**Kick-off memo: radio-controlled tracked cargo carrier**

Orchards, nurseries and small building sites still move crates, sacks and soil by barrow, along rows too narrow for a tractor. We want a battery-driven carrier on two rubber tracks, with a flat deck and a removable fence, steered by a person walking beside it. Plan on 300 a year.

**Load**
- Payload 500 kg, spread over the deck.
- Floor inside the fence at least 800 x 480 mm; fence at least 250 mm high.
- Loading height no more than 500 mm.
- Either end of the fence opens without tools, and the whole fence comes off. Tie-down points for 6 mm rope.

**Size and mass**
- At most 1,200 mm long, 750 mm wide and 800 mm high with the fence.
- At most 230 kg empty, for our customers' trailers.

**Driving**
- Top speed between 2 and 3 km/h. It must turn on the spot when fully laden.
- Climbs, descends and parks on 20 degrees with full payload.
- Mean ground pressure at most 60 kPa, fully laden.
- Ground clearance at least 80 mm.
- 48 V supply, 3 kW of drive power, and three hours' running with half the payload on level ground.

**Safety and environment**
- Outdoors in rain, mud and dust: IP54.
- Emergency stop on the machine to ISO 13850, and one on the transmitter. Loss of radio stops the machine.

**Service**
- A dead machine can be towed.
- Tracks can be changed in the yard with hand tools.

We have the usual shop for small farm and site machinery: sheet and plate work, welding, machining and a paint line. Outside firms supply castings, forgings, mouldings, rubber, gearing, hydraulics and electronics.

**Design reasoning**

**What 700 kg on tracks asks for**

I allow 200 kg for the machine, so the laden weight is 700 kg x 9.81 = 6,870 N. On 20 degrees each track pulls half of 6,870 x sin 20, or 1,175 N. Rolling drag, at 0.1 of the weight, adds about 320 N.

Turning on the spot is harder. On paving with a friction of 0.9 and 492 mm of track on the ground, the scrubbing moment is 0.9 x 6,870 x 0.492 / 4 = 760 N·m. Over a 510 mm gauge that is 1,490 N per track. On turf the end wheels also bear and the length grows to 820 mm; at a friction of 0.7 the pull is 1,930 N.

**Track and running gear**

A stock rubber track 130 mm wide, with 60 mm pitch and 40 links, gives a mean of 6,870 / (2 x 130 x 492) = 54 kPa. A 100 mm track would give 70 kPa and miss the target.

Each side has four road wheels, two end wheels raised 6 mm to ease turning, an idler and a top roller. Sprung arms would ride better, but at 0.75 m/s the rubber is cushion enough, so the axles are rigid.

The worst case is a bump that puts a side's whole load on one wheel. Doubled for shock, that is 6,870 N. The wheel's middle stands 30 mm from the boss, so the 20 mm axle sees 206 N·m and 262 MPa. Tempered 42CrMo4, which yields at about 750 MPa, takes that. The axle's full shank enters the boss by 18 mm, which keeps bending out of the thread.

The wheels are turned from cast nylon. There are 4,200 a year, but the wall is 29 mm thick at the rim and would void in moulding. Bearings pressed straight into nylon would loosen as it swells, so each wheel sits on a knurled steel hub that carries two sealed 6204 bearings.

**A hull that is also the chassis**

I compare a ladder frame carrying separate boxes with one closed hull. The boxes would each need sealing and would take height under the deck. The hull wins: two 5 mm S355 sides, and a belly and end walls folded from one 3 mm blank. The sides are laser-cut, so one set-up places the holes for the fixed axles, the tensioner and the drive.

Each side's skirt is boxed by a 70 x 30 x 2 tube. The lower wheel bosses pass through both and are welded at both ends, so the beam takes their bending. Four cross members tie the beams together under the floor. At 300 a year, cutting, folding and welding need no press tools.

**Drive: two gear motors and what they must turn**

The sprocket has ten teeth, so one turn moves the machine 600 mm and the pitch radius is 95.5 mm. The climb needs about 143 N·m per sprocket, a pivot on paving about 165 with a rolling drag of 0.07, and one on turf about 220 with 0.1.

Each side has a 1,500 W, 3,000 rpm motor giving 4.8 N·m. A 40:1 worm at about 70% would deliver 134 N·m, which is too little. A helical-hypoid reducer at 90% delivers 170 N·m at 75 rpm, with about 280 at the controller's current limit. It does not lock itself, so a spring-applied brake sits on the motor's rear shaft. It is of the 8 N·m size with springs for 4 N·m, and holds 4 x 40 = 160 N·m.

Motors set across the hull, on an in-line reducer of the same depth, would need 341 mm a side for adapter, reducer, motor and brake, and only 177 mm is there. They lie lengthwise instead.

The sprocket hangs 56 mm outside a UCF205 flange bearing. At peak torque the track pulls 2.9 kN, which bends the 25 mm shaft to about 110 MPa. With 91 MPa of torsion that makes about 190 MPa, a quarter of the yield point of tempered 42CrMo4. The track's pretension and fatigue at the keyway are still to be worked in. That bearing alone locates the shaft along its axis. The inner end can slide in the reducer's hollow output, which takes the other reaction: 2.9 kN x 56 / 94 = 1.7 kN at its middle.

**Tensioning and changing a track**

The idler sits on a 12 mm slotted plate, clamped by three M10 screws and pushed by an M16 screw. The slide runs 105 mm at 30 degrees. By estimate one end takes up 23 mm of stretch and the other gives 55 mm of slack, against the 47 mm that the guide horns need to clear the sprocket.

**Deck and fence**

The tread plate is welded to a frame of 25 x 35 x 2 tube that rests on the hull sides. Half the payload on the middle of one cross tube gives 2,450 N x 359 mm / 4 = 220 N·m, or about 110 MPa. Making the deck the hull's lid would save a sheet, but the payload would work the seal. A separate lid with a foam gasket lies below it.

Four tube panels plug into corner sockets. Screws clamp the side panels, and detent pins hold the ends so that they lift out by hand. Ten bent hooks leave 8 mm for rope.

**Power, cables and stopping**

A bought 48 V, 40 Ah pack lies low in the hull with the electrics on a shelf above it. Current runs through a 100 A fuse, an isolator and a contactor to a two-channel controller. The lamp leads pass straight through the front wall behind each lamp; no cable crosses a moving joint.

The machine's stop button sits face up on a closed post of 60 x 40 x 2 tube, welded to the rear wall 5 mm clear of the deck. Its cables rise inside the post. The stop button's two contacts and the receiver's stop relay all break the circuit of the contactor and brakes, without software.

At rated load 3,360 W go in and 2,670 W come out; with the 24 V circuits about 780 W heats the hull. Carrying all of that at a 30 K rise takes 78 m³/h. A 185 m³/h fan blows through filters at both ends; that is its free flow, so what the filters leave of it must be measured.

**Order of assembly and service**

1. Weld, tap and coat the hull, deck and panels.
2. Fit lamps and switches, then lower in each gear motor and screw it to its side.
3. Fit shafts, bearings, hubs and fan.
4. Fit tensioners, wheels and sprockets, hang the tracks, tension them and fit the guards.
5. Fit battery and electrics, test the brakes and stops on blocks, then close the lid and fit deck and fence.

For towing, the guards come off and five screws free each sprocket, which then turns on its hub behind a cap. A 10 mm steel eye under the tail takes the shackle. A freed sprocket has no brake, so the tracks are chocked and a rigid tow bar is hitched before the screws come out.

**Check against the brief**

Three answers hold up the release: the reducer maker's on peak torque and the buyer's on ground clearance and on loading over the tail.

- Payload 500 kg: met by calculation, with 110 MPa in a deck tube that yields at 235; to be proved by a load test.
- Size: met, 1,082 x 650 x 726 mm.
- Mass: met on estimate, 204 kg. The 4 kg above my allowance add 0.6% to the laden weight.
- Floor and fence: met, 901 x 540 mm inside and 310 mm high. Loading height: met, 416 mm.
- Tool-free ends, removable fence, rope points: met.
- Speed: met, 2.7 km/h.
- Slope of 20 degrees: met by calculation for climbing (143 N·m against 170 rated) and holding (112 N·m against the brake's 160). Descending is to be tested, since an emergency stop head first with full payload may lift the tail. As it tips at 35 degrees, that takes 6,870 x cos 20 x tan 35 x 0.0955 / 2 = 216 N·m per sprocket. Brakes of 8 N·m would give 320, so these have springs for 4 N·m, whose 160 N·m still hold the slope. With gear losses and 31 N·m of rolling drag they slow it by 160 / 0.9 + 31 = 209 N·m, so near that limit that the test must show whether the tail stays down. If it lifts, springs for 3.5 N·m would bring this to 187 and still hold the slope with 140.
- Turning laden: not yet shown. On paving its 165 N·m leave little of the 170 rated, and with the climb's drag of 0.1 they become 175, which the motors give only for a short time. On turf it needs about 220 N·m, above the reducer's 200 N·m rating, for seconds at a time; to be tested. That rating is for lasting load, so the reducer's maker must confirm the 280 N·m of the current limit as a short peak. A larger size would not fit, as this one ends 2 mm from the front wall.
- Ground pressure: met, 54 kPa mean. The deck's middle lies 68 mm ahead of the contact's middle, so the front presses harder.
- Ground clearance: missed. It is 100 mm under the cross members but 50 mm under the track beams. The axles lie 79 mm up, and the beams must surround them. Raising both by 30 mm takes 170 mm wheels, too big for their 164 mm spacing, so a question to the buyer: will 50 mm beside the tracks do, with 100 mm between the beams?
- 48 V and 3 kW: met, with two 1,500 W motors.
- Three hours: to be tested. At 0.1 rolling drag the tracks need 450 x 9.81 x 0.1 x 0.75 = 330 W. At 79% efficiency, and with 84 W for the 24 V circuits, that is about 500 W from 1,920 Wh.
- IP54: to be tested.
- Emergency stop: drawn in the circuit and met in height; to be tested. ISO 13850 also asks for performance level c at least, which must be worked out for the whole circuit. The receiver's relay answers the transmitter's stop, but the transmitter isn't in the parts list yet. Among the switches on the rear wall the machine's own button would be 330 mm up, below the 600 mm of ISO 13850, so it has a post of its own and its top is 650 mm up. The post stays when the fence comes off, but it hinders loading over the tail: 365 mm of the width stay free beside it. The front end is clear; whether that will do is for the buyer to say.
- Radio loss: met in the circuit; to be tested.
- Towing: met. Track change: met on the estimate of 55 mm of slack against 47; to be tested.
- Volume of 300 a year: met with jigs and one embossing tool for the tread; not costed.

Two other weak spots remain. Laden, it would tip forward at about 35 degrees by estimate, so steep descents should be made tail first. The deck must also come off before the battery can be lifted out.

design.py (build123d, millimetres) builds the pieces and their assembly, and ends with product, the parts list, where each made piece names the folder of its shop programs. Its other words: bodies: what moves as one, the first standing still; joins: how the copies of a body hold; joints: a tree, each at 0 in the pose drawn; stops: copies that meet at the end of a range; couples: gears, screws, belts and cables; rolls: how it runs on the floor; cables: drawn only; order: each copy with the way it comes from, and how far; show: about six seconds of the product at work; along: threaded on before the wire is fixed; carries: the load of its use; yearly: how many are made in a year; spec: the ratings, loads, sizes and flows of such a product; drives: what moves each axis; tools: tool points with their payload. Part 1 of 4:

FILE: design.py
"""Tracked cargo crawler platform: a radio-controlled 48 V carrier with a tread-plate deck and a plug-in fence.

+x is forward, toward the sprockets and lamps. Sizes across the machine are distances from its middle plane.
"""

import math

from build123d import *


RIGHT, LEFT = SIDES = (-1, 1)
UP, DOWN = (Align.CENTER, Align.CENTER, Align.MIN), (Align.CENTER, Align.CENTER, Align.MAX)
PITCH = {3: 0.5, 4: 0.7, 5: 0.8, 6: 1, 8: 1.25, 10: 1.5, 12: 1.75, 16: 2}  # ISO metric coarse
CLEAR = {3: 3.4, 4: 4.5, 5: 5.5, 6: 6.6, 8: 9, 10: 11, 16: 17}
WIDE = {5: 6.2, 6: 7.4, 8: 9.5}  # clearance holes over threads that a weldment carries
M4_WASHER, M5_NYLON, M10_WASHER = (4.3, 9, 0.8), (5.3, 10, 1), (10.5, 20, 2)  # bore, outside, thickness
LEAD_IN = 0.5

# Rubber track 130 x 60 x 40
TRACK_PITCH, TRACK_LINKS, TRACK_W, TRACK_Y = 60, 40, 130, 255  # the upper and lower runs are straight between the wheels
BELT_T, LUG_H, LUG_TOP, LUG_SWEEP, LUG_SLOPE, LUG_ROOT = 9, 15, 12, 8, 26, 2
CORD_DEPTH = 1.5  # the pitch line lies this far inside the belt
HORN_H, HORN_Y, HORN_TIP = 20, 19, (14, 6)
OPENING = (20, 20)  # for the sprocket's teeth
BOW, BOW_R = 7, 250  # of the two slanted runs
FIRST_CORE = 33  # along the track from the top of the sprocket

# Running gear: (x, z) of each axis
# The axles are rigid, without arms or springs: at walking pace the rubber track is the only cushion
WHEEL_D, ROLLER_D, WHEEL_W, WHEEL_STEP = 110, 80, 108, 164
ROAD_Z, END_LIFT = LUG_H + BELT_T + WHEEL_D / 2, 6
REAR_WHEEL = (-478, ROAD_Z + END_LIFT)
ROAD_WHEELS = [(REAR_WHEEL[0] + WHEEL_STEP * k, ROAD_Z) for k in range(1, 5)]
FRONT_WHEEL = (REAR_WHEEL[0] + 5 * WHEEL_STEP, ROAD_Z + END_LIFT)
LOWER_WHEELS = [REAR_WHEEL, *ROAD_WHEELS, FRONT_WHEEL]
IDLER, ROLLER, DRIVE = (-388, 261), (4, 280), (403, 225)
WHEEL_Y = 203  # inboard face, clear of the tensioner's screw heads; places along a wheel's axis count from here
WHEEL_DISH, ROLLER_DISH, DISH_DEPTH = (84, 66), (54, 34), 9  # across at the face and at the floor
WHEEL_WAIST, ROLLER_WAIST, GROOVE_W = 66, 38, 58  # room for the guide horns
WEB_T, PLUG_HOLE, WHEEL_EDGE = 3, 13, 1.5
WHEEL_BEARING, ROLLER_BEARING = (20, 28.6, 47, 14), (15, 19.2, 28, 7)  # 6204 and 6902: bore, inner ring, outside, width
WHEEL_CLIP, ROLLER_CLIP = (55, 2, 2.15, 6.7, 4.7, 7.6), (33.7, 1.2, 1.3, 5.4, 3.2, 6.6)  # DIN 472: groove, thickness, slot, lug, back, gap
WHEEL_SEAT, ROLLER_SEAT, OUTER_SEAT = 22, 7, 82  # where the bearings begin and end
WHEEL_HUB, ROLLER_HUB = (52, 44, 0.4), (32, 25, 0.25)  # steel hubs: outside, bore between the seats, height of the straight knurl
SEAT_LIP, SEAT_PRESS, SHOULDER_PLAY, KNURL_MARGIN = 1, 0.02, 0.2, 6
WHEEL_RELIEF, ROLLER_RELIEF, NYLON_PRESS, CLIP_PLAY = 40, 26, 0.1, 0.2
# Shank, thread, head, hexagon key, land under the head, and the lengths of pilot, neck and thread
AXLES = {"wheel": (WHEEL_BEARING[0], 16, 28, 10, 26, (18, 4, 19)), "roller": (ROLLER_BEARING[0], 12, 22, 8, 18.5, (9, 4, 15))}
AXLE_FIT, AXLE_HEAD_H, KEY_DEEP, KEY_PLAY, NECK_PITCHES = 0.02, 6, 8, 0.1, 1.4
PILOT_PLAY = 0.3  # of a spigot in a laser-cut hole
BOSS_D, BOSS_HOLE, WHEEL_NOSE, ROLLER_NOSE = 32, 28, (28, 3), (18.8, 9)
BOSS_SPIGOT, BOSS_PROUD, ROLLER_SPIGOT = BOSS_HOLE - PILOT_PLAY, 3, 16
WHEEL_SPACER, ROLLER_SPACER, SPACER_EDGE = (28, 21), (19, 16), 0.2  # tubes: outside and bore

# Hull
DECK_L, DECK_W = 960, 600
END_X, HULL_Y, SIDE_T, BELLY_T = DECK_L / 2, 177, 5, 3
SIDE_Y = HULL_Y + SIDE_T
FLOOR_Z, HULL_TOP, SKIRT_Z, SKIRT_PAST, GLACIS = 120, 378, 50, 26, 28
END_WALL_TOP, END_WALL_Y, WALL_SHOULDER = 412, 155, HULL_TOP - 1  # the end walls rise in front of the deck's frame
TRACK_BEAM, CROSS_MEMBER = (30, FLOOR_Z - SKIRT_Z, 2), (40, 20, 2)  # box sections
BEAM_X, BEAM_Y = (REAR_WHEEL[0] - SKIRT_PAST, FRONT_WHEEL[0] + SKIRT_PAST), HULL_Y - TRACK_BEAM[0]  # its ends and its inner wall
LEDGE, LEDGE_TOP = (20, 5), 367
LID_T, LID_PLAY, GASKET_T, GASKET_SQUEEZED, LID_STOP_D, GLUE_LINE = 2, 2, 6, 4, 8, 0.05  # sleeves bonded into the gasket set its squeeze
DRAIN_W, DRAIN_X = 20, (-400, 400)  # notches that let rain run off the lid
LID_SCREW_X = [-425 + 170 * k for k in range(6)]
INSIDE_X = END_X - BELLY_T
LEDGE_X, LEDGE_Y = INSIDE_X - LEDGE[0] / 2, HULL_Y - LEDGE[0] / 2
LID_SCREWS = [(x, side * LEDGE_Y) for side in SIDES for x in LID_SCREW_X] + [(end * LEDGE_X, 0) for end in SIDES]
LAMP_Y, LAMP_Z, VISOR_D, VISOR_WALL, VISOR_L, VISOR_HEEL = 119, 370, 54, 2, 50, 6
LAMP, LAMP_SCREWS, LAMP_LEAD = (48, 22), [(-13, -13), (13, -13)], (0, -18)
HOOD_W, HOOD_OUT, HOOD_TOP, HOOD_H, HOOD_FOOT, HOOD_T = 200, 25, 391, 50, 8, 2
# The stop button stands on a post, and "stop" is where its cables enter that; the one that the driver has at hand is on the transmitter
PANEL = {"stop": (128, 330, 22.3), "key": (65, 325, 22.3), "gauge": (0, 325, 52.4), "charge": (-65, 325, 20.2),
         "isolator": (-85, 200, 22.3), "fuse": (-10, 255, 16.2), "aerial": (-140, 330, 12.4)}  # y, z and hole on the rear wall
KEYED, LUG, LUG_NOTCH = ("key", "isolator"), (3, 12.7), (3.2, 12.95)  # a lug in a notch keeps them from turning: width, reach
SOLD_PANEL, STOP_TRAVEL = 2, 5  # from the switches' data sheets
SEAL_T, SEAL_SQUEEZED, FROM_INSIDE = 1, 0.8, ("isolator", "charge")  # rubber washers under the fittings' collars
SEALS = {"stop": (22, 29.5), "key": (22, 30), "isolator": (22, 40), "gauge": (52, 58), "charge": (20, 28), "fuse": (16, 22), "aerial": (12, 32)}
# Stop post: closed, and clear of the deck and the fence when they are lifted off; ISO 13850 wants the button at least 600 mm up
STOP_TUBE, STOP_FOOT, STOP_FLOOR_T, STOP_TOP = (60, 40, 2), (48, 90, 5), 3, 600
STOP_FLANGE, STOP_WINDOW, STOP_SCREWS = (60, 66, 6), (42, 34), [(a * 22, b * 26) for a in SIDES for b in SIDES]  # the contacts pass through the window
STOP_SPOT, STOP_FLOOR_Z = (-END_X - STOP_FOOT[2] - STOP_TUBE[0] / 2, PANEL["stop"][0]), PANEL["stop"][1] - STOP_FOOT[1] / 2
STOP_POST_Z, STOP_CAP_Z = STOP_FLOOR_Z + STOP_FLOOR_T, STOP_TOP + STOP_FLANGE[2] + SEAL_SQUEEZED + BELLY_T  # the tube's lower end and the cap's upper face
VENTS, VENT_HOLE = {-1: (100, 212), 1: (0, 290)}, 115  # y and z; air enters at the rear wall and leaves at the front one
FAN_SIDE, FAN_T, FAN_SCREWS, FAN_FLANGE, FAN_BORE, FAN_HUB, FAN_STRUT, FAN_BLADES = 120, 38, 105, 5, 115.6, 54, 4.5, 5
FILTER_SIDE, FILTER_BASE, FILTER_MAT, FILTER_WALL = 124, 3, 8, 2
TOW_EYE, TOW_HOLE, TOW_OUT = (120, 60, 10), 26, 20  # welded under the floor at the rear, for a 16 mm shackle

# Tensioner: places count from the idler's axis, along the slide and across it
TENSION_SLOPE = 30  # the slide points down and forward, into the bend of the track
TENSION_T, TENSION_RANGE = 12, (-25, 80)  # the one end takes up 23 mm of track; the other gives 55 mm of slack, and the horns need 47 to pass the sprocket
TENSION_PLATE, TENSION_SHOULDER = (180, 50), (145, 60)  # its front end and half width; where it widens under the nut block, and to what
TENSION_CLAMPS = [(66, -34), (66, 34), (135, -8)]
CLAMP_BOSS, CLAMP_HOLE, CLAMP_THREAD = (24, 26), 18, 16  # blind, so that the hull stays shut
TENSION_Z, TENSION_Y, TENSION_SCREW_L = 40, 212, 160  # the screw's axis
NUT_BLOCK, NUT_BLOCK_X, TENSION_LUG, TENSION_LUG_X, THRUST_PLAY = (36, 36, 20), 157, (36, 42, 12), 278, 0.2

# Side guard
GUARD_Y, GUARD_T, GUARD_BOTTOM, GUARD_TOP = 317, 3, 66, 284
GUARD_HEEL, GUARD_LEAN, GUARD_RAMP, GUARD_CORNERS = -524, 62, 58, (30, 20, 12)
GUARD_SCREWS = [(-254, 263), (93, 263), (267, 263), (-367, 153), (-70, 153), (227, 153)]
SLANT_FIRST, SLANT_STEP, SLANT_COUNT, SLANT_W, SLANT_L, SLANT_ANGLE = (-446, 114), 41.7, 20, 13, 44, 61
SLANT_SHORT = {1: 32, 2: 32, 8: 27, 9: 27, 16: 23}  # under the screws
LEVEL_SLOT, LEVEL_X, LEVEL_Z, LEVEL_STEP = (60, 9), (-331, -231, 195, 295), 247, (-17, -25)
DIAMOND, DIAMOND_FIRST, DIAMOND_STEP, DIAMOND_COUNT = (25, 66), (-164, 217), 50, 6
RING_R, RING_W, RING_ARC, RING_HOLE = 28, 9, 52, 17
NOTCH_R, NOTCH_DEPTH, SCALLOP_R, SCALLOP_DEPTH = 60, 19, 68, 21
POST_D, POST_SPIGOT = 14, 10

# Drive
SPROCKET_TEETH, SPROCKET_T, TOOTH_H, TOOTH_ROOT, TOOTH_TIP = 10, 15, 9, 16, 8
SPROCKET_R = TRACK_PITCH * SPROCKET_TEETH / (2 * math.pi) - CORD_DEPTH
SPROCKET_PCD, SPROCKET_SCREWS = 68, 5
HUB_D, HUB_FLANGE, HUB_END, HUB_CAP = 45, (90, 10), 280, (52, 6)  # with its screws out the sprocket runs free behind the cap, for towing
SHAFT_D, SHAFT_FIT, COLLAR_D, SHAFT_IN, SHAFT_END = 25, 0.02, 32, 105, 278
KEY, KEY_DEPTH, HUB_KEYWAY = (8, 7, 50), 4, 3.3  # DIN 6885 A
UCF_SIDE, UCF_BOLTS, UCF_FLANGE, UCF_HUB, UCF_MIDDLE, UCF_RING = 95, 70, 14, (68, 27), 16, (1.7, 35.8, 33.7)  # UCF205
ADAPTER_D, ADAPTER_T, ADAPTER_PILOT, ADAPTER_BORE = 136, 20, (60, 4.5), 40
ADAPTER_SCREWS, ADAPTER_HOLE, ADAPTER_SINK = [(-20, -55.5), (-20, 55.5)], 8.5, (14, 9)
BONDED_SEAL = (8.7, 10.6, 14, 1)  # lip, ring inside, ring outside, thickness
RATIO, INPUT_Z, REDUCER_HALF, REDUCER_TOP, REDUCER_FACE, REDUCER_INPUT = 40, 63, 72, 102, 53, 95  # size 63 helical-hypoid reducer
REDUCER_SPIGOT, REDUCER_PCD = (80, 3), 95
MOTOR_SIDE, MOTOR_L, MOTOR_SPIGOT, MOTOR_PCD, MOTOR_FLANGE = 110, 165, 95, 130, 10
MOTOR_SHAFT, MOTOR_TAIL, MOTOR_KEY, BRAKE_KEY = (19, 40), (19, 29), (6, 6, 32), (6, 6, 14)
MOTOR_BOX, MOTOR_OUTLETS, MOTOR_OUTLET_H = (44, 18, 40), {"power": 8, "hall": -12}, 63  # the leads leave the terminal box inboard, clear of the brake
BRAKE_D, BRAKE_L, BRAKE_PCD, BRAKE_LEAD = 103, 49.8, 90, 29
BRAKE_FLANGE, BRAKE_DISC, BRAKE_PLATE, BRAKE_GAP, BRAKE_HUB = 7, 7, 6, 0.2, 20
BRAKE_HUB_D, BRAKE_BORE, BRAKE_LINING, BRAKE_RECESS, BRAKE_SLEEVE, BRAKE_SCREW = 30, 31, 79, 65, (5.3, 9), (5, 60)
REDUCER_Y = HULL_Y - ADAPTER_T - REDUCER_FACE
COLLAR_GAP = 2  # end room between the drive shaft's collar and the reducer's hollow shaft
COLLAR_Y = REDUCER_Y + REDUCER_FACE + REDUCER_SPIGOT[1] + COLLAR_GAP
UCF_GASKET, UCF_GASKET_BORE = 0.5, 66
UCF_Y = SIDE_Y + UCF_GASKET
HUB_Y = UCF_Y + UCF_RING[1]
SPROCKET_Y = TRACK_Y - SPROCKET_T / 2
SHAFT_KEYS = [-SHAFT_IN / 2, (HUB_Y + SHAFT_END) / 2 - COLLAR_Y]
MOTOR_X, MOTOR_Z = DRIVE[0] - REDUCER_INPUT, DRIVE[1] + INPUT_Z
MOTOR_SQUARE = MOTOR_PCD / math.sqrt(2)

# Deck
DECK_TUBE, TREAD_T, TREAD_FOLD = (25, 35, 2), 2, 13
TREAD_Z = HULL_TOP + DECK_TUBE[1]
TREAD_PITCH, TREAD_CELLS, LENTIL = 33, (28, 17), (24, 5, 1)
DECK_CROSS_X = [160 * k for k in range(-2, 3)]
DECK_SCREW_Y, DECK_SCREW_Z, RIVET_HOLE, RIVET_HEAD = 60, 401, 11, 1.5
DECK_PLAY, DECK_SLEEVE = 1.5, (12, 5.5)  # the front screws fix the deck; the rear ones clamp sleeves that slide in the wall
POCKET, STRAP_T, WALL_T, CORNER_CUT = 26, 4, 2, 21
POCKET_L = 29  # along its panel: each post has 2 mm either way for what the frames draw in welding
CORNER_X, CORNER_Y = END_X - STRAP_T - POCKET, DECK_W / 2 - STRAP_T - POCKET  # where the two pockets of a corner meet
NOTCH = POCKET_L + WALL_T
LOCK_Z, LOCK_X, LOCK_SCREW = HULL_TOP + DECK_TUBE[1] / 2, -8, (5, 6)
PIN_HOLE, PIN_CATCH = 7.5, 6.2  # in socket and post, drilled to one jig after welding; the pin's ball snaps out behind the post
SIDE_TUBE_Y = DECK_W / 2 - TREAD_T - DECK_TUBE[0] / 2
END_TUBE_IN = {-1: BELLY_T + RIVET_HEAD + DECK_PLAY, 1: BELLY_T + RIVET_HEAD}  # from the deck's rear and front end
SIDE_TUBE_L, END_TUBE_L, CROSS_TUBE_L = 2 * (CORNER_X - NOTCH), 2 * (CORNER_Y - NOTCH), 2 * SIDE_TUBE_Y - DECK_TUBE[0]
HOOK_D, HOOK_R, HOOK_LEG, HOOK_DROP, HOOK_IN, HOOK_Z, HOOK_HOLE = 6, 9, 12, 14, 8, 396, 6.2
SIDE_HOOKS, END_HOOKS = (-314, 0, 314), (-170, 170)
HOOK_MOUTH = 8  # room for the rope between an end hook and the hull's wall, as on the long sides
HOOK_PLATE, HOOK_PLATE_Z = (38, 18, 2), 392  # behind each hook of the long sides
PIN_GRIP, PIN_EYE, RING_D, RING_WIRE, PIN_ROLL, RING_SWING = 30, 7.25, 25, 1.5, 35, 45

# Fence
FENCE_TUBE, FENCE_H = (25, 25, 1.5), 310
FENCE_Z = TREAD_Z + TREAD_T + LENTIL[2]
TOP_RAIL_Z, LOW_RAILS = FENCE_Z + FENCE_H - FENCE_TUBE[0] / 2, (FENCE_Z + FENCE_TUBE[0] / 2, FENCE_Z + FENCE_H / 2)
POST_FOOT = HULL_TOP + 2
LONG_POST, SHORT_POST = (CORNER_X - POCKET_L / 2, CORNER_Y + FENCE_TUBE[1] / 2), (CORNER_X + POCKET / 2, CORNER_Y - POCKET_L / 2)
FENCE_TAB = (23.5, 25, 2)
VENT_D, VENT_AT = 4, 30

# Battery and electrics
BATTERY, BATTERY_X, BATTERY_STUD_Z, RAIL_Y = (420, 240, 140), -125, 215, 85
HANDLE_X, HANDLE, HANDLE_WELL = 65, (20, 130, 22, 8), (70, 110, 16)  # two on the pack's top: width, length, height and bar; the well under each
TERMINAL, FUSE_BAR, FUSE_BODY, FUSE_STEP = (4, 16), 3, (22, 14), 30  # the battery's collar and stud, and the fuse on it
TRAY_T, TRAY_H, TRAY_PLAY, TRAY_RIM, MAT_T, PAD_T, PAD_SQUEEZED = 2, 20, 1.5, 40, 3, 10, 7
STRAP, STRAP_X, STRAP_POST_Y = (30, 4), (-240, 20), 142
SHELF, SHELF_X, SHELF_SPACER = (390, 304, 5), -125, 15
FLOOR_TOP = FLOOR_Z + BELLY_T
BATTERY_Z = FLOOR_TOP + TRAY_T + MAT_T
STRAP_Z = BATTERY_Z + BATTERY[2] + PAD_SQUEEZED
SHELF_Z = STRAP_Z + STRAP[1] + SHELF_SPACER
SHELF_TOP = SHELF_Z + SHELF[2]
STRAP_POSTS = [(x, side * STRAP_POST_Y) for x in STRAP_X for side in SIDES]
EAR, EAR_T, STUD_H, STUD_L = 20, 4, 24, 12
GEAR = {"Motor controller": ((-10, 0), (140, 200, 44), [(x, y) for x in (-55, 55) for y in (-109, 109)]),
        "Contactor": ((-165, -RAIL_Y), (54, 40, 46), [(-18, -27), (18, 27)]),
        "Converter": ((-275, 0), (70, 66, 32), [(0, -40), (0, 40)]),
        "Receiver": ((-190, 128), (46, 26, 15), [(-30, 0), (30, 0)])}  # place on the shelf, case, screws
BOARD, BOARD_AT, BOARD_HOLES, BOARD_SPACER = (100, 80, 1.6), (-165, 0), (90, 70), 8
BOARD_Z = SHELF_TOP + BOARD_SPACER
BOARD_SCREWS = [(BOARD_AT[0] + a * BOARD_HOLES[0] / 2, BOARD_AT[1] + b * BOARD_HOLES[1] / 2) for a in SIDES for b in SIDES]
PLUGS = {"supply": (-43, -2), "stop": (-43, -19), "contactor": (0, -34), "receiver": (-25, 34), "controller": (44, 0),
         "right brake": (44, -13), "left brake": (44, 13), "right lamp": (44, -24), "left lamp": (44, 24)}  # on the board
CHANNEL_Y, CONTROLLER_PORT_H = 36, 30
CLIP_X, CLIP_Z, STUD_FLANGE = (-60, 115, 310), 350, 1  # P-clips on weld studs on the hull's sides
CLIP_D, CLIP_T, CLIP_W, CLIP_SCREW, CLIP_END, CLIP_LEGS = 5, 1.2, 10, 10.5, 15.5, 2.6
CLIP_LOOP = CLIP_D / 2 + CLIP_T


# ---------------------------------------------------------------- features that several pieces share


def turned(outline):
    """A body of revolution about z from (diameter, z) corners."""
    with BuildPart() as body:
        with BuildSketch(Plane.XZ):
            with BuildLine():
                Polyline(*[(d / 2, z) for d, z in outline], close=True)
            make_face()
        revolve(axis=Axis.Z)
    return body.part


def drill_depth(m, thread):
    return thread + 3 * PITCH[m]


def blind_thread(m, thread):
    """What drill and tap take out, down from z = 0."""
    core, depth = m - PITCH[m], drill_depth(m, thread)
    return turned([(0, 0), (m, 0), (m, -thread), (core, -thread), (core, -depth), (0, -depth - 0.3 * core)])


def box_tube(section, length, mitre_start=False, mitre_end=False):
    """Box section along z from 0; a mitre leaves the +x wall longer."""
    w, h, wall = section
    with BuildPart() as tube:
        with BuildSketch(Plane.XY.offset(-w * mitre_start)):
            RectangleRounded(w, h, 2 * wall)
            RectangleRounded(w - 2 * wall, h - 2 * wall, wall, mode=Mode.SUBTRACT)
        extrude(amount=length + w * (mitre_start + mitre_end))
        if mitre_start:
            split(bisect_by=Plane((0, 0, 0), z_dir=(1, 0, 1)))
        if mitre_end:
            split(bisect_by=Plane((0, 0, length), z_dir=(1, 0, -1)))
    return tube.part


def wall_holes(section, d, spots):
    """Holes through the +x wall of a box section, at (y, z)."""
    with BuildPart() as holes:
        with Locations(*[Location((section[0] / 2, y, z), (0, 90, 0)) for y, z in spots]):
            Cylinder(d / 2, 4 * section[2])
    return holes.part


def vented_tube(section, length):
    with BuildPart() as tube:
        add(box_tube(section, length))
        add(wall_holes(section, VENT_D, [(0, VENT_AT)]), mode=Mode.SUBTRACT)  # lets the air out in welding
    return tube.part


def folded(line, t):
    """The section of sheet that is folded along this middle line, with an inner radius of one thickness."""
    with BuildSketch() as section:
        with BuildLine():
            FilletPolyline(*line, radius=1.5 * t)
        trace(line_width=t)
    return section.sketch


def plate(blank, t):
    with BuildPart() as sheet:
        extrude(blank, amount=t, dir=(0, 0, 1))
    return sheet.part


def polar(r, degrees, about=(0, 0)):
    return about[0] + r * math.cos(math.radians(degrees)), about[1] + r * math.sin(math.radians(degrees))


def square(side, about=(0, 0)):
    return [(about[0] + a * side / 2, about[1] + b * side / 2) for a in SIDES for b in SIDES]


# ---------------------------------------------------------------- track


def run_normal(a, ra, b, rb):
    """Of the straight run from one wheel to the next, clockwise."""
    return math.degrees(math.atan2(b[1] - a[1], b[0] - a[0]) + math.acos((ra - rb) / math.dist(a, b)))


def bowed(first, second):
    """Two wheels, between which the stiff belt bows out as if it lay on a large third one."""
    normal = run_normal(*first, *second)
    start, end = [polar(r, normal, centre) for centre, r in (first, second)]
    return first, (polar(BOW - BOW_R, normal, [(a + b) / 2 for a, b in zip(start, end)]), BOW_R), second


def track_runs():
    """Clockwise from the sprocket: each wheel's middle and radius, the normal where the track meets it, its wrap, and where the next run ends."""
    r = WHEEL_D / 2
    wheels = [*bowed((DRIVE, SPROCKET_R), (FRONT_WHEEL, r)), (ROAD_WHEELS[-1], r), (ROAD_WHEELS[0], r), *bowed((REAR_WHEEL, r), (IDLER, r)), (ROLLER, ROLLER_D / 2)]
    pairs = list(zip(wheels, wheels[1:] + wheels[:1]))
    normals = [run_normal(*here, *after) for here, after in pairs]
    return [(*here, normals[k - 1], (normals[k - 1] - normals[k]) % 360, *after) for k, (here, after) in enumerate(pairs)]


def track_station(way):
    """The place on the belt's inner face after this way along the pitch line, with z outward."""
    for centre, r, normal, wrap, after, after_r in 2 * track_runs():
        arc = math.radians(wrap) * (r + CORD_DEPTH)
        start, end = Vector(polar(r, normal - wrap, centre)), Vector(polar(after_r, normal - wrap, after))
        if way <= arc + (end - start).length:
            angle = normal - wrap * min(way / arc, 1)
            spot = Vector(polar(r, angle, centre)) + (end - start).normalized() * max(way - arc, 0)
            return Location((spot.X, 0, spot.Y), (0, 90 - angle, 0))
        way -= arc + (end - start).length


def track_loop(out):
    with BuildSketch() as loop:
        with BuildLine():
            for centre, r, normal, wrap, after, after_r in track_runs():
                ThreePointArc(*[polar(r + out, normal - k * wrap / 2, centre) for k in range(3)])
                Line(polar(r + out, normal - wrap, centre), polar(after_r + out, normal - wrap, after))
        make_face()
    return loop.sketch


def lug_section(left, right, top):
    """Flanks that slope down into the belt."""
    spread = (top - LUG_ROOT) * math.tan(math.radians(LUG_SLOPE))
    with BuildSketch() as section:
        Polygon((left - spread, LUG_ROOT), (right + spread, LUG_ROOT), (right, top), (left, top), align=None)
    return section.sketch


def track_lug():
    """One tread lug: a bar whose ends sweep back, with a spur on each side and sipes across its top."""
    top, half, edge = BELT_T + LUG_H, LUG_TOP / 2, TRACK_W / 2
    knee, tip = edge - 20, edge - 1.5
    with BuildPart() as lug:
        with BuildSketch(Plane.XZ):
            add(lug_section(-half, half, top))
        extrude(amount=knee, both=True)
        with BuildSketch(Plane.XZ.offset(knee)):
            add(lug_section(-half, half, top))
        extrude(amount=math.hypot(LUG_SWEEP, tip - knee), dir=Vector(-LUG_SWEEP, knee - tip, 0).normalized())
        with BuildSketch(Plane.XZ.offset(knee - 10)):
            add(lug_section(0, half + 6, top - 2))
        extrude(amount=8)
        split(bisect_by=Plane((0, -tip, BELT_T + 2), z_dir=(0, 1, -0.25)))
        with Locations(*[(0, y - edge, top) for y in (9, 17, 31, 39)]):
            Box(TRACK_PITCH, 1.5, 3, mode=Mode.SUBTRACT)
        split(bisect_by=Plane.XZ)
        mirror(about=Plane.XZ)
    return lug.part


def make_track():
    # Steel cords and cores lie moulded in the rubber; they are not drawn
    cores = [track_station(FIRST_CORE + TRACK_PITCH * k) for k in range(TRACK_LINKS)]
    gaps = [track_station(FIRST_CORE + TRACK_PITCH * (k + 0.5)) for k in range(TRACK_LINKS)]
    ribs = [track_station(FIRST_CORE + TRACK_PITCH * (k + 0.5) - LUG_SWEEP + step) for k in range(TRACK_LINKS) for step in (-5, 0, 5)]
    with BuildPart() as horns:
        with BuildSketch(Plane.XY.offset(-HORN_H)):
            with Locations((0, -HORN_Y), (0, HORN_Y)):
                Rectangle(*HORN_TIP)
        extrude(amount=HORN_H + 3, taper=-11)
    with BuildPart() as track:
        with BuildSketch(Plane.XZ):
            add(track_loop(BELT_T))
            add(track_loop(0), mode=Mode.SUBTRACT)
        extrude(amount=TRACK_W / 2, both=True)
        with Locations(*gaps):
            Box(*OPENING, 3 * BELT_T, mode=Mode.SUBTRACT)
        with Locations(*ribs):
            with Locations((0, -TRACK_W / 2, BELT_T / 2), (0, TRACK_W / 2, BELT_T / 2)):
                Box(1.5, 2, BELT_T - 3, mode=Mode.SUBTRACT)  # fine grooves in the belt's edges
        lug = track_lug()
        with Locations(*cores):
            add([lug, horns.part], clean=False)
    return track.part


# ---------------------------------------------------------------- wheels and axles


def wheel_outside(d, waist):
    """From the outer face to the inboard one."""
    a, b, e = TRACK_Y - WHEEL_Y + GROOVE_W / 2, TRACK_Y - WHEEL_Y - GROOVE_W / 2, WHEEL_EDGE
    return [(d - 2 * e, WHEEL_W), (d, WHEEL_W - e), (d, a), (waist, a), (waist, b), (d, b), (d, e), (d - 2 * e, 0)]


def wheel_bore(hub, relief):
    """From the inboard face to the web."""
    d, floor = hub[0] - NYLON_PRESS, OUTER_SEAT + SEAT_LIP
    return [(d + 2, 0), (d, 1), (d, floor), (relief, floor), (relief, WHEEL_W - DISH_DEPTH - WEB_T)]


def wheel_dish(dish):
    floor = WHEEL_W - DISH_DEPTH
    return [(PLUG_HOLE, floor), (dish[1], floor), (dish[0], WHEEL_W)]


def clip_groove(clip, seat):
    """Its two walls."""
    end = seat - SEAT_LIP - CLIP_PLAY
    return end - clip[2], end


def dished_wheel(d, waist, dish, hub, relief, clip, seat):
    with BuildPart() as wheel:
        add(turned([*wheel_outside(d, waist), *wheel_bore(hub, relief), (PLUG_HOLE, WHEEL_W - DISH_DEPTH - WEB_T), *wheel_dish(dish)]))
        with Locations((0, 0, clip_groove(clip, seat)[0])):
            Cylinder(clip[0] / 2, clip[2], align=UP, mode=Mode.SUBTRACT)
    return wheel.part


def make_wheel():
    return dished_wheel(WHEEL_D, WHEEL_WAIST, WHEEL_DISH, WHEEL_HUB, WHEEL_RELIEF, WHEEL_CLIP, WHEEL_SEAT)


def make_top_roller():
    return dished_wheel(ROLLER_D, ROLLER_WAIST, ROLLER_DISH, ROLLER_HUB, ROLLER_RELIEF, ROLLER_CLIP, ROLLER_SEAT)


def hub_outside(hub, seat):
    """From the outer end to the inboard one."""
    d, low, high = hub[0], seat - SEAT_LIP, OUTER_SEAT + SEAT_LIP
    return [(d - 2 * LEAD_IN, high), (d, high - 2 * LEAD_IN), (d, low + 2 * LEAD_IN), (d - 2 * LEAD_IN, low)]


def hub_seats(hub, bearing, seat):
    """The outer and the inboard seat, each from its mouth. The inboard bearing stops on the spacer, short of its shoulder."""
    d, width = bearing[2] - SEAT_PRESS, bearing[3]
    ends = ((OUTER_SEAT + SEAT_LIP, -1, OUTER_SEAT - width), (seat - SEAT_LIP, 1, seat + width + SHOULDER_PLAY))
    return [[(d + 2 * LEAD_IN, mouth), (d, mouth + inward * LEAD_IN), (d, shoulder), (hub[1], shoulder)] for mouth, inward, shoulder in ends]


def bearing_hub(hub, bearing, seat):
    # The knurl stands further into the nylon than that swells with heat and damp; it is drawn plain
    outer, inboard = hub_seats(hub, bearing, seat)
    return turned([*hub_outside(hub, seat), *inboard, *outer[::-1]])


def make_wheel_hub():
    return bearing_hub(WHEEL_HUB, WHEEL_BEARING, WHEEL_SEAT)


def make_roller_hub():
    return bearing_hub(ROLLER_HUB, ROLLER_BEARING, ROLLER_SEAT)


def axle_steps(kind):
    """Where its tip lies, where its thread ends and where its pilot begins."""
    seat, (pilot, neck, thread) = ROLLER_SEAT if kind == "roller" else WHEEL_SEAT, AXLES[kind][5]
    return seat - pilot - neck - thread, seat - pilot - neck, seat - pilot


def axle_outline(kind):
    """From the tip to the head; the land under the head bears on the inner ring only."""
    (bore, m, head, _, land, _), (tip, run_out, pilot), top = AXLES[kind], axle_steps(kind), OUTER_SEAT + AXLE_HEAD_H
    d, neck = bore - AXLE_FIT, m - NECK_PITCHES * PITCH[m]
    return [(m - 3, tip), (m, tip + 1.5), (m, run_out), (neck, run_out), (neck, pilot), (d - 2 * LEAD_IN, pilot), (d, pilot + LEAD_IN), (d, OUTER_SEAT),
            (land, OUTER_SEAT), (head, OUTER_SEAT + (head - land) / 2), (head, top - LEAD_IN), (head - 2 * LEAD_IN, top)]


def headed_axle(kind):
    """From bar that is sold quenched and tempered. Its 140 N m (30 on a roller) clamp both inner rings and the spacer on the boss.

    The full shank goes on into the boss as a pilot, so that the neck and the thread take no bending.
    """
    top, key = OUTER_SEAT + AXLE_HEAD_H, AXLES[kind][3]
    with BuildPart() as axle:
        add(turned([(0, axle_steps(kind)[0]), *axle_outline(kind), (key, top), (key, top - KEY_DEEP - 2), (0, top - KEY_DEEP - 2 - 0.3 * key)]))
        with BuildSketch(Plane.XY.offset(top)):
            RegularPolygon((key + KEY_PLAY) / 2, 6, major_radius=False)  # for a hexagon key
        extrude(amount=-KEY_DEEP, mode=Mode.SUBTRACT)
    return axle.part


def make_wheel_axle():
    return headed_axle("wheel")


def make_roller_axle():
    return headed_axle("roller")


def spacer(tube, bearing, seat):
    with BuildPart() as sleeve:
        Cylinder(tube[0] / 2, OUTER_SEAT - seat - 2 * bearing[3], align=UP)
        chamfer(sleeve.edges().filter_by(GeomType.CIRCLE), SPACER_EDGE)
        Hole(tube[1] / 2)
    return sleeve.part


def make_wheel_spacer():
    return spacer(WHEEL_SPACER, WHEEL_BEARING, WHEEL_SEAT)


def make_roller_spacer():
    return spacer(ROLLER_SPACER, ROLLER_BEARING, ROLLER_SEAT)


# A boss stands on z = 0 with its spigot below: spigot length, height, nose, its axle
BOSSES = {"wheel": (SIDE_T + TRACK_BEAM[0] + BOSS_PROUD, WHEEL_Y + WHEEL_SEAT - SIDE_Y, WHEEL_NOSE, "wheel"),
          "idler": (TENSION_T - 0.5, WHEEL_Y + WHEEL_SEAT - SIDE_Y - TENSION_T, WHEEL_NOSE, "wheel"),
          "roller": (ROLLER_SPIGOT, WHEEL_Y + ROLLER_SEAT - SIDE_Y, ROLLER_NOSE, "roller")}
BOSS_THREADS = {"wheel": 24, "idler": None, "roller": 20}  # blind, but for the idler's


def boss_outline(kind):
    spigot, height, (nose_d, nose_l), _ = BOSSES[kind]
    return [(BOSS_SPIGOT - 2 * LEAD_IN, -spigot), (BOSS_SPIGOT, LEAD_IN - spigot), (BOSS_SPIGOT, 0), (BOSS_D, 0),
            (BOSS_D, height - nose_l - 1), (BOSS_D - 2, height - nose_l), (nose_d, height - nose_l), (nose_d, height)]


def boss_mouth(kind):
    """The bore for the axle's pilot, down to where the thread begins."""
    _, height, _, axle = BOSSES[kind]
    bore, m, *_, (pilot, neck, _) = AXLES[axle]
    floor = height - pilot - neck + 1
    return [(bore + 2 * LEAD_IN, height), (bore, height - LEAD_IN), (bore, floor), (m, floor)]


def axle_boss(kind):
    spigot, (m, floor) = BOSSES[kind][0], boss_mouth(kind)[-1]
    with BuildPart() as boss:
        add(turned([*boss_outline(kind), *boss_mouth(kind), (0, floor), (0, -spigot)]))
        with Locations((0, 0, floor)):
            add(blind_thread(m, BOSS_THREADS[kind] or spigot + floor), mode=Mode.SUBTRACT)
    return boss.part


def make_wheel_boss():
    return axle_boss("wheel")


def make_idler_boss():
    return axle_boss("idler")


def make_roller_boss():
    return axle_boss("roller")


# ---------------------------------------------------------------- hull


def on_slide(along, beside=0):
    """(x, z) of a place of the tensioner."""
    return polar(beside, 90 - TENSION_SLOPE, polar(along, -TENSION_SLOPE, IDLER))


CLAMP_HOLES = [on_slide(*spot) for spot in TENSION_CLAMPS]
CLIP_STUDS = [(x, CLIP_Z - CLIP_SCREW) for x in CLIP_X]


def hull_side_blank():
    tail, chin = BEAM_X
    with BuildSketch() as blank:
        Polygon((-END_X, HULL_TOP), (-END_X, FLOOR_Z + 15), (tail, FLOOR_Z), (tail, SKIRT_Z), (chin, SKIRT_Z),
                (END_X - GLACIS, FLOOR_Z - 10), (END_X, FLOOR_Z + GLACIS - 10), (END_X, HULL_TOP), align=None)
        fillet(blank.vertices().filter_by_position(Axis.Y, 0, HULL_TOP - 1), 5)
        with Locations(*[(x, HULL_TOP) for x in DRAIN_X]):
            RectangleRounded(DRAIN_W, 2 * (HULL_TOP - LEDGE_TOP), 4, mode=Mode.SUBTRACT)
        with Locations(*LOWER_WHEELS, ROLLER):
            Circle(BOSS_HOLE / 2, mode=Mode.SUBTRACT)
        with Locations(*CLAMP_HOLES):
            Circle(CLAMP_HOLE / 2, mode=Mode.SUBTRACT)
        with Locations(*GUARD_SCREWS):
            Circle((POST_SPIGOT + PILOT_PLAY) / 2, mode=Mode.SUBTRACT)
        with Locations(DRIVE):
            Circle((ADAPTER_PILOT[0] + PILOT_PLAY) / 2, mode=Mode.SUBTRACT)
            with Locations(*square(UCF_BOLTS)):
                Circle(CLEAR[10] / 2, mode=Mode.SUBTRACT)
            with Locations(*ADAPTER_SCREWS):
                Circle(ADAPTER_HOLE / 2, mode=Mode.SUBTRACT)
    return blank.sketch


def make_hull_side():
    return plate(hull_side_blank(), SIDE_T)


BEAM_L, BEAM_Z = BEAM_X[1] - BEAM_X[0], (SKIRT_Z + FLOOR_Z) / 2
BEAM_HOLES = [(z - BEAM_Z, x - BEAM_X[0]) for x, z in LOWER_WHEELS]  # across and along the beam


def make_track_beam():
    """Boxes the side's skirt; the wheel bosses pass through both and are welded at both ends."""
    with BuildPart() as beam:
        add(box_tube(TRACK_BEAM, BEAM_L))
        with Locations(*[Location((0, y, z), (0, 90, 0)) for y, z in BEAM_HOLES]):
            Cylinder(BOSS_HOLE / 2, 2 * TRACK_BEAM[0], mode=Mode.SUBTRACT)
    return beam.part


def belly_line():
    """Middle of the sheet in (x, z): rear wall, floor, glacis, front wall."""
    x, z = END_X - BELLY_T / 2, FLOOR_Z + BELLY_T / 2
    return [(-x, END_WALL_TOP), (-x, z), (x - GLACIS, z), (x, z + GLACIS), (x, END_WALL_TOP)]


def vent_holes(end):
    return [(*VENTS[end], VENT_HOLE), *[(*spot, CLEAR[4]) for spot in square(FAN_SCREWS, VENTS[end])]]


REAR_HOLES = [*PANEL.values(), *vent_holes(-1), *[(side * DECK_SCREW_Y, DECK_SCREW_Z, DECK_SLEEVE[0] + 1) for side in SIDES]]
LAMP_HOLES = [*[(spot, CLEAR[4]) for spot in LAMP_SCREWS], (LAMP_LEAD, 8)]
FRONT_HOLES = [*vent_holes(1), *[(side * DECK_SCREW_Y, DECK_SCREW_Z, WIDE[8]) for side in SIDES],
               *[(side * LAMP_Y + y, LAMP_Z + z, d) for side in SIDES for (y, z), d in LAMP_HOLES]]


def wall_cutouts(end):
    """In (y, z)."""
    with BuildSketch() as cutouts:
        for y, z, d in REAR_HOLES if end < 0 else FRONT_HOLES:
            with Locations((y, z)):
                Circle(d / 2)
        if end < 0:
            with Locations(*[PANEL[name][:2] for name in KEYED]):
                Rectangle(*LUG_NOTCH, align=(Align.CENTER, Align.MIN))
    return cutouts.sketch


def make_belly():
    with BuildPart() as belly:
        with BuildSketch(Plane.XZ):
            add(folded(belly_line(), BELLY_T))
        extrude(amount=HULL_Y, both=True)
        with Locations(*[(0, side * HULL_Y, WALL_SHOULDER) for side in SIDES]):
            Box(2 * DECK_L, 2 * (HULL_Y - END_WALL_Y), DECK_TUBE[1] + 2, align=UP, mode=Mode.SUBTRACT)
        for end in SIDES:
            with BuildSketch(Plane.YZ.offset(end * END_X)):
                add(wall_cutouts(end))
            extrude(amount=2 * BELLY_T, both=True, mode=Mode.SUBTRACT)
    return belly.part


def make_cross_member():
    return vented_tube(CROSS_MEMBER, 2 * BEAM_Y)


LONG_LEDGE_L, SHORT_LEDGE_L = 2 * INSIDE_X, 2 * (HULL_Y - LEDGE[0])


def tapped_bar(length, xs):
    with BuildPart() as bar:
        Box(length, *LEDGE)
        with Locations(*[(x, 0) for x in xs]):
            Hole(5 / 2)
    return bar.part


def make_long_ledge():
    return tapped_bar(LONG_LEDGE_L, LID_SCREW_X)


def make_short_ledge():
    return tapped_bar(SHORT_LEDGE_L, [0])


def lid_blank():
    with BuildSketch() as blank:
        RectangleRounded(2 * (INSIDE_X - LID_PLAY), 2 * (HULL_Y - LID_PLAY), 5)
        with Locations(*LID_SCREWS):
            Circle(CLEAR[5] / 2, mode=Mode.SUBTRACT)
    return blank.sketch


def make_lid():
    return plate(lid_blank(), LID_T)


def lid_gasket_blank():
    with BuildSketch() as blank:
        add(lid_blank())
        RectangleRounded(2 * (INSIDE_X - LEDGE[0]), SHORT_LEDGE_L, 3, mode=Mode.SUBTRACT)
        with Locations(*LID_SCREWS):
            Circle(LID_STOP_D / 2 + GLUE_LINE, mode=Mode.SUBTRACT)
    return blank.sketch


def make_lid_gasket():
    return plate(lid_gasket_blank(), GASKET_T)


def make_lamp_visor():
    with BuildPart() as visor:
        Cylinder(VISOR_D / 2, VISOR_L, align=UP)
        Hole(VISOR_D / 2 - VISOR_WALL)
        split(bisect_by=Plane((0, 0, VISOR_HEEL + VISOR_D / 2), z_dir=(1, 0, -1)))  # open toward the ground, at -x
    return visor.part


def hood_line():
    y, z = (HOOD_W - HOOD_T) / 2, -HOOD_T / 2
    return [(-y, -HOOD_H), (-y, z), (y, z), (y, -HOOD_H)]


HOOD_BROW = 12  # the cheeks taper from here down


def make_switch_hood():
    with BuildPart() as hood:
        extrude(folded(hood_line(), HOOD_T), amount=HOOD_OUT, dir=(0, 0, 1))
        with BuildSketch(Plane.YZ):
            Polygon((-HOOD_H, HOOD_FOOT), (-HOOD_BROW, HOOD_OUT), (-HOOD_H, HOOD_OUT), align=None)
        extrude(amount=HOOD_W, both=True, mode=Mode.SUBTRACT)
    return hood.part


def stop_foot_blank():
    with BuildSketch() as blank:
        Rectangle(*STOP_FOOT[:2])
        Circle(PANEL["stop"][2] / 2, mode=Mode.SUBTRACT)
    return blank.sketch


def make_stop_foot():
    """Holds the post off the wall, so that the deck can pass."""
    return plate(stop_foot_blank(), STOP_FOOT[2])


def stop_floor_blank():
    with BuildSketch() as blank:
        RectangleRounded(*STOP_TUBE[:2], 2 * STOP_TUBE[2])
    return blank.sketch


def make_stop_floor():
    return plate(stop_floor_blank(), STOP_FLOOR_T)


def make_stop_post():
    """The cables come in through its +x wall."""
    _, z, d = PANEL["stop"]
    with BuildPart() as post:
        add(box_tube(STOP_TUBE, STOP_TOP - STOP_POST_Z))
        add(wall_holes(STOP_TUBE, d, [(0, z - STOP_POST_Z)]), mode=Mode.SUBTRACT)
    return post.part


def stop_top_blank(screw_hole, window=True):
    """Flange and seal have a window; the cap has the button's hole."""
    with BuildSketch() as blank:
        RectangleRounded(*STOP_FLANGE[:2], 5)
        if window:
            RectangleRounded(*STOP_WINDOW, 4, mode=Mode.SUBTRACT)
        else:
            Circle(PANEL["stop"][2] / 2, mode=Mode.SUBTRACT)
        with Locations(*STOP_SCREWS):
            Circle(screw_hole / 2, mode=Mode.SUBTRACT)
    return blank.sketch


def make_stop_flange():
    return plate(stop_top_blank(5), STOP_FLANGE[2])


def make_stop_cap():
    return plate(stop_top_blank(CLEAR[5], window=False), BELLY_T)


def make_stop_cap_seal():
    return plate(stop_top_blank(CLEAR[5]), SEAL_T)


def make_tow_eye():
    """Its hole is the origin."""
    length, width, t = TOW_EYE
    with BuildPart() as eye:
        with BuildSketch():
            Circle(width / 2)
            Rectangle(length - width / 2, width, align=(Align.MIN, Align.CENTER))
            Circle(TOW_HOLE / 2, mode=Mode.SUBTRACT)
        extrude(amount=t)
        fillet(eye.edges().filter_by(Axis.Z).group_by(Axis.X)[-1], 10)
    return eye.part


# ---------------------------------------------------------------- tensioner


def tension_plate_blank():
    travel, middle = TENSION_RANGE[1] - TENSION_RANGE[0], -sum(TENSION_RANGE) / 2
    (end, half), (shoulder, wide) = TENSION_PLATE, TENSION_SHOULDER
    with BuildSketch() as blank:
        with BuildLine():
            Polyline((0, -half), (end - half, -half), (end, -half / 2), (end, wide), (shoulder + wide - half, wide), (shoulder, half), (0, half))
            CenterArc((0, 0), half, 90, 180)
        make_face()
        fillet(blank.vertices().filter_by_position(Axis.X, half, end + 1), 4)
        Circle(BOSS_HOLE / 2, mode=Mode.SUBTRACT)
        with Locations(*[(x + middle, z) for x, z in TENSION_CLAMPS]):
            SlotOverall(travel + 10, CLEAR[10], mode=Mode.SUBTRACT)  # the slots' ends stop the slide on the M10 screws
    return blank.sketch


def make_tension_plate():
    return plate(tension_plate_blank(), TENSION_T)


CLAMP_SPIGOT = SIDE_T - 0.5  # it ends below the face that the plate slides on


def clamp_boss_outline():
    """The shoulder at z = 0 lies on the inside of the hull."""
    (d, length), spigot = CLAMP_BOSS, CLAMP_HOLE - PILOT_PLAY
    return [(d - 2 * LEAD_IN, CLAMP_SPIGOT - length), (d, CLAMP_SPIGOT - length + LEAD_IN), (d, 0), (spigot, 0),
            (spigot, CLAMP_SPIGOT - LEAD_IN), (spigot - 2 * LEAD_IN, CLAMP_SPIGOT)]


def make_clamp_boss():
    with BuildPart() as boss:
        add(turned([(0, CLAMP_SPIGOT - CLAMP_BOSS[1]), *clamp_boss_outline(), (0, CLAMP_SPIGOT)]))
        add(Pos(0, 0, CLAMP_SPIGOT) * blind_thread(10, CLAMP_THREAD), mode=Mode.SUBTRACT)
    return boss.part


def make_nut_block():
    with BuildPart() as block:
        Box(*NUT_BLOCK, align=UP)
        Hole(16 / 2)
    return block.part


def tension_lug_blank():
    """A fork that the screw is laid into. The screw's axis is the origin; the edge at -y stands on the hull."""
    foot = SIDE_Y - TENSION_Y
    with BuildSketch() as blank:
        with Locations((0, foot + TENSION_LUG[1] / 2)):
            Rectangle(*TENSION_LUG[:2])
        Circle(CLEAR[16] / 2, mode=Mode.SUBTRACT)
        Rectangle(CLEAR[16], TENSION_LUG[1], align=(Align.CENTER, Align.MIN), mode=Mode.SUBTRACT)
        fillet(blank.vertices().group_by(Axis.Y)[-1], 3)
    return blank.sketch


def make_tension_lug():
    return plate(tension_lug_blank(), TENSION_LUG[2])


# ---------------------------------------------------------------- side guard


def side_guard_blank():
    nose_r, height = GUARD_TOP - DRIVE[1], GUARD_TOP - GUARD_BOTTOM
    chin = polar(nose_r, GUARD_RAMP - 90, DRIVE)
    toe = (chin[0] - (chin[1] - GUARD_BOTTOM) / math.tan(math.radians(GUARD_RAMP)), GUARD_BOTTOM)
    heel, shoulder = (GUARD_HEEL, GUARD_BOTTOM), (GUARD_HEEL + height / math.tan(math.radians(GUARD_LEAN)), GUARD_TOP)
    with BuildSketch() as blank:
        with BuildLine():
            Polyline((DRIVE[0], GUARD_TOP), shoulder, heel, toe, chin)
            CenterArc(DRIVE, nose_r, GUARD_RAMP - 90, 180 - GUARD_RAMP)
        make_face()
        for corner, r in zip((heel, shoulder, toe), GUARD_CORNERS):
            fillet(blank.vertices().sort_by_distance((*corner, 0))[0], r)
        with Locations((ROLLER[0], GUARD_TOP - NOTCH_DEPTH + NOTCH_R)):
            Circle(NOTCH_R, mode=Mode.SUBTRACT)
        with Locations(*[(x, GUARD_BOTTOM + SCALLOP_DEPTH - SCALLOP_R) for x, _ in ROAD_WHEELS]):
            Circle(SCALLOP_R, mode=Mode.SUBTRACT)
        for k in range(SLANT_COUNT):
            length = SLANT_SHORT.get(k, SLANT_L)
            with Locations(polar(length / 2, SLANT_ANGLE, (SLANT_FIRST[0] + k * SLANT_STEP, SLANT_FIRST[1]))):
                SlotCenterToCenter(length, SLANT_W, rotation=SLANT_ANGLE, mode=Mode.SUBTRACT)
        with Locations(*[(x + k * LEVEL_STEP[0], LEVEL_Z + k * LEVEL_STEP[1]) for x in LEVEL_X for k in range(3)]):
            SlotOverall(*LEVEL_SLOT, mode=Mode.SUBTRACT)
        with BuildSketch(mode=Mode.PRIVATE) as diamond:
            Polygon((DIAMOND[0] / 2, 0), (0, DIAMOND[1] / 2), (-DIAMOND[0] / 2, 0), (0, -DIAMOND[1] / 2), align=None)
            fillet(diamond.vertices(), 2.5)
        with Locations(*[(DIAMOND_FIRST[0] + k * DIAMOND_STEP, DIAMOND_FIRST[1]) for k in range(DIAMOND_COUNT)]):
            add(diamond.sketch, mode=Mode.SUBTRACT)
        for angle in (45, 135, 225, 315):
            SlotArc(Edge.make_three_point_arc(*[polar(RING_R, angle + k * RING_ARC / 2, DRIVE) for k in (-1, 0, 1)]), RING_W, mode=Mode.SUBTRACT)
        with Locations(DRIVE):
            Circle(RING_HOLE / 2, mode=Mode.SUBTRACT)
        with Locations(*GUARD_SCREWS):
            Circle(WIDE[5] / 2, mode=Mode.SUBTRACT)
    return blank.sketch


def make_side_guard():
    return plate(side_guard_blank(), GUARD_T)


GUARD_POST_L, GUARD_THREAD = GUARD_Y - SIDE_Y, 11


def guard_post_outline():
    return [(POST_SPIGOT - 2 * LEAD_IN, -SIDE_T), (POST_SPIGOT, LEAD_IN - SIDE_T), (POST_SPIGOT, 0), (POST_D, 0),
            (POST_D, GUARD_POST_L - LEAD_IN), (POST_D - 2 * LEAD_IN, GUARD_POST_L)]


def make_guard_post():
    with BuildPart() as post:
        add(turned([(0, -SIDE_T), *guard_post_outline(), (0, GUARD_POST_L)]))
        add(Pos(0, 0, GUARD_POST_L) * blind_thread(5, GUARD_THREAD), mode=Mode.SUBTRACT)
    return post.part


# ---------------------------------------------------------------- drive

FIRST_GAP = track_runs()[0][2] - 360 / SPROCKET_TEETH * FIRST_CORE / TRACK_PITCH  # the angle at which a core lies in the sprocket
SPROCKET_HOLES = [polar(SPROCKET_PCD / 2, 360 * k / SPROCKET_SCREWS) for k in range(SPROCKET_SCREWS)]
SPROCKET_WINDOWS = [polar(64, 360 * (k + 0.5) / SPROCKET_SCREWS) for k in range(SPROCKET_SCREWS)]


def sprocket_blank():
    root = SPROCKET_R - 0.1
    with BuildSketch() as blank:
        Circle(root)
        with PolarLocations(0, SPROCKET_TEETH, start_angle=FIRST_GAP + 180 / SPROCKET_TEETH):
            Polygon((root - 2, -TOOTH_ROOT / 2), (root + TOOTH_H, -TOOTH_TIP / 2), (root + TOOTH_H, TOOTH_TIP / 2), (root - 2, TOOTH_ROOT / 2), align=None)
        fillet(blank.edges().filter_by(GeomType.LINE).vertices(), 3)
        Circle((HUB_D + PILOT_PLAY) / 2, mode=Mode.SUBTRACT)
        with Locations(*SPROCKET_WINDOWS):
            Circle(16, mode=Mode.SUBTRACT)
    return blank.sketch


def make_sprocket():
    with BuildPart() as sprocket:
        add(plate(sprocket_blank(), SPROCKET_T))
        with Locations(*SPROCKET_HOLES):
            Hole(CLEAR[8] / 2)
    return sprocket.part


HUB_L, HUB_SEAT = HUB_END - HUB_Y, SPROCKET_Y - HUB_Y

def hub_outline():
    """From the bearing's end outward; the small face at z = 0 bears on the inner ring only."""
    d, t = HUB_FLANGE
    return [(UCF_RING[2], 0), (HUB_D, (HUB_D - UCF_RING[2]) / 2), (HUB_D, HUB_SEAT - t), (d - 2 * LEAD_IN, HUB_SEAT - t), (d, HUB_SEAT - t + LEAD_IN),
            (d, HUB_SEAT - LEAD_IN), (d - 2 * LEAD_IN, HUB_SEAT), (HUB_D, HUB_SEAT), (HUB_D, HUB_L - 1), (HUB_D - 2, HUB_L)]


def make_sprocket_hub():
    with BuildPart() as hub:
        add(turned([*hub_outline(), (SHAFT_D + 2 * LEAD_IN, HUB_L), (SHAFT_D, HUB_L - LEAD_IN), (SHAFT_D, LEAD_IN), (SHAFT_D + 2 * LEAD_IN, 0)]))
        Box(SHAFT_D / 2 + HUB_KEYWAY, KEY[0], HUB_L, align=(Align.MIN, Align.CENTER, Align.MIN), mode=Mode.SUBTRACT)
        with Locations(*[(x, y, HUB_SEAT) for x, y in SPROCKET_HOLES]):
            Hole(8 / 2, HUB_FLANGE[1])
    return hub.part


def hub_cap_blank():
    with BuildSketch() as blank:
        Circle(HUB_CAP[0] / 2)
        Circle(CLEAR[10] / 2, mode=Mode.SUBTRACT)
    return blank.sketch


def make_hub_cap():
    return plate(hub_cap_blank(), HUB_CAP[1])


COLLAR_L, SHAFT_OUT, SHAFT_THREAD = UCF_Y + UCF_RING[0] - COLLAR_Y, SHAFT_END - COLLAR_Y, 24


def shaft_outline():
    """The flange bearing alone locates it: its inner ring is clamped between collar and hub. The inner end floats in the reducer's hollow shaft."""
    d = SHAFT_D - SHAFT_FIT
    return [(d - 2, -SHAFT_IN), (d, 1 - SHAFT_IN), (d, 0), (COLLAR_D - 2 * LEAD_IN, 0), (COLLAR_D, LEAD_IN), (COLLAR_D, COLLAR_L - LEAD_IN),
            (COLLAR_D - 2 * LEAD_IN, COLLAR_L), (d, COLLAR_L), (d, SHAFT_OUT - 1), (d - 2, SHAFT_OUT)]


def keyway(key, floor, z):
    """A closed keyway along z, open toward +x."""
    with BuildPart() as slot:
        with BuildSketch(Plane((floor, 0, z), x_dir=(0, 0, 1), z_dir=(1, 0, 0))):
            SlotOverall(key[2], key[0])
        extrude(amount=key[1])
    return slot.part


def make_drive_shaft():
    with BuildPart() as shaft:
        add(turned([(0, -SHAFT_IN), *shaft_outline(), (0, SHAFT_OUT)]))
        add([keyway(KEY, SHAFT_D / 2 - KEY_DEPTH, z) for z in SHAFT_KEYS], mode=Mode.SUBTRACT)
        add(Pos(0, 0, SHAFT_OUT) * blind_thread(10, SHAFT_THREAD), mode=Mode.SUBTRACT)
    return shaft.part


REDUCER_HOLES = [polar(REDUCER_PCD / 2, 90 * k) for k in range(4)]


def adapter_outline():
    d, h = ADAPTER_PILOT
    return [(ADAPTER_D - 2, 0), (ADAPTER_D, 1), (ADAPTER_D, ADAPTER_T - 1), (ADAPTER_D - 2, ADAPTER_T), (d, ADAPTER_T), (d, ADAPTER_T + h - 1), (d - 2, ADAPTER_T + h)]


def adapter_recess():
    """Takes the reducer's 80 h8 spigot."""
    d, h = REDUCER_SPIGOT
    return [(d + 2 * LEAD_IN, 0), (d, LEAD_IN), (d, h + 1), (ADAPTER_BORE, h + 1), (ADAPTER_BORE, ADAPTER_T + ADAPTER_PILOT[1])]


def make_drive_adapter():
    with BuildPart() as adapter:
        add(turned([*adapter_outline(), *adapter_recess()[::-1]]))
        with Locations((0, 0, ADAPTER_T)):
            with Locations(*REDUCER_HOLES):
                CounterBoreHole(CLEAR[8] / 2, ADAPTER_SINK[0] / 2, ADAPTER_SINK[1])
            with Locations(*square(UCF_BOLTS)):
                Hole(10 / 2)
            with Locations(*ADAPTER_SCREWS):
                Hole(8 / 2)
    return adapter.part


def along_y(y=0):
    return Location((0, y, 0), (-90, 0, 0))


def along_input(x):
    return Location((x, 0, INPUT_Z), (0, 90, 0))


def make_reducer_housing():
    """The output lies along y; the input lies above it along x, with the motor flange at -x."""
    with BuildPart() as housing:
        with BuildSketch(Plane.XZ):
            with Locations((0, (REDUCER_TOP - REDUCER_HALF) / 2)):
                RectangleRounded(2 * REDUCER_HALF, REDUCER_TOP + REDUCER_HALF, 12)
        extrude(amount=REDUCER_FACE - 10, both=True)
        with Locations((0, 0, REDUCER_TOP), (0, 0, -REDUCER_HALF)):
            with GridLocations(0, 14, 1, 5):
                Box(3 * REDUCER_HALF, 8, 16, mode=Mode.SUBTRACT)  # cooling ribs
        with Locations(along_y()):
            Cylinder(56, 2 * REDUCER_FACE)
            Cylinder(REDUCER_SPIGOT[0] / 2 - 0.02, 2 * (REDUCER_FACE + REDUCER_SPIGOT[1]))
        with Locations(along_input(-REDUCER_INPUT)):
            Cylinder(38, REDUCER_INPUT - 50, align=UP)
            Box(MOTOR_SIDE, MOTOR_SIDE, 12, align=UP)
            Cylinder(MOTOR_SPIGOT / 2, 4, align=UP, mode=Mode.SUBTRACT)
            Cylinder(15.1, REDUCER_INPUT + 60, align=UP, mode=Mode.SUBTRACT)
            with Locations(*square(MOTOR_SQUARE)):
                Cylinder(8 / 2, 12, align=UP, mode=Mode.SUBTRACT)
        with Locations(along_input(0)):
            Cylinder(20, 90, mode=Mode.SUBTRACT)  # oil room
        with Locations(along_y()):
            Cylinder(54, 60.2, mode=Mode.SUBTRACT)
            Cylinder(22.6, 3 * REDUCER_FACE, mode=Mode.SUBTRACT)
        for side in SIDES:
            with Locations(along_y(side * (REDUCER_FACE - 8))):
                with Locations(*REDUCER_HOLES):
                    Cylinder(8 / 2, 16, mode=Mode.SUBTRACT)
    return housing.part
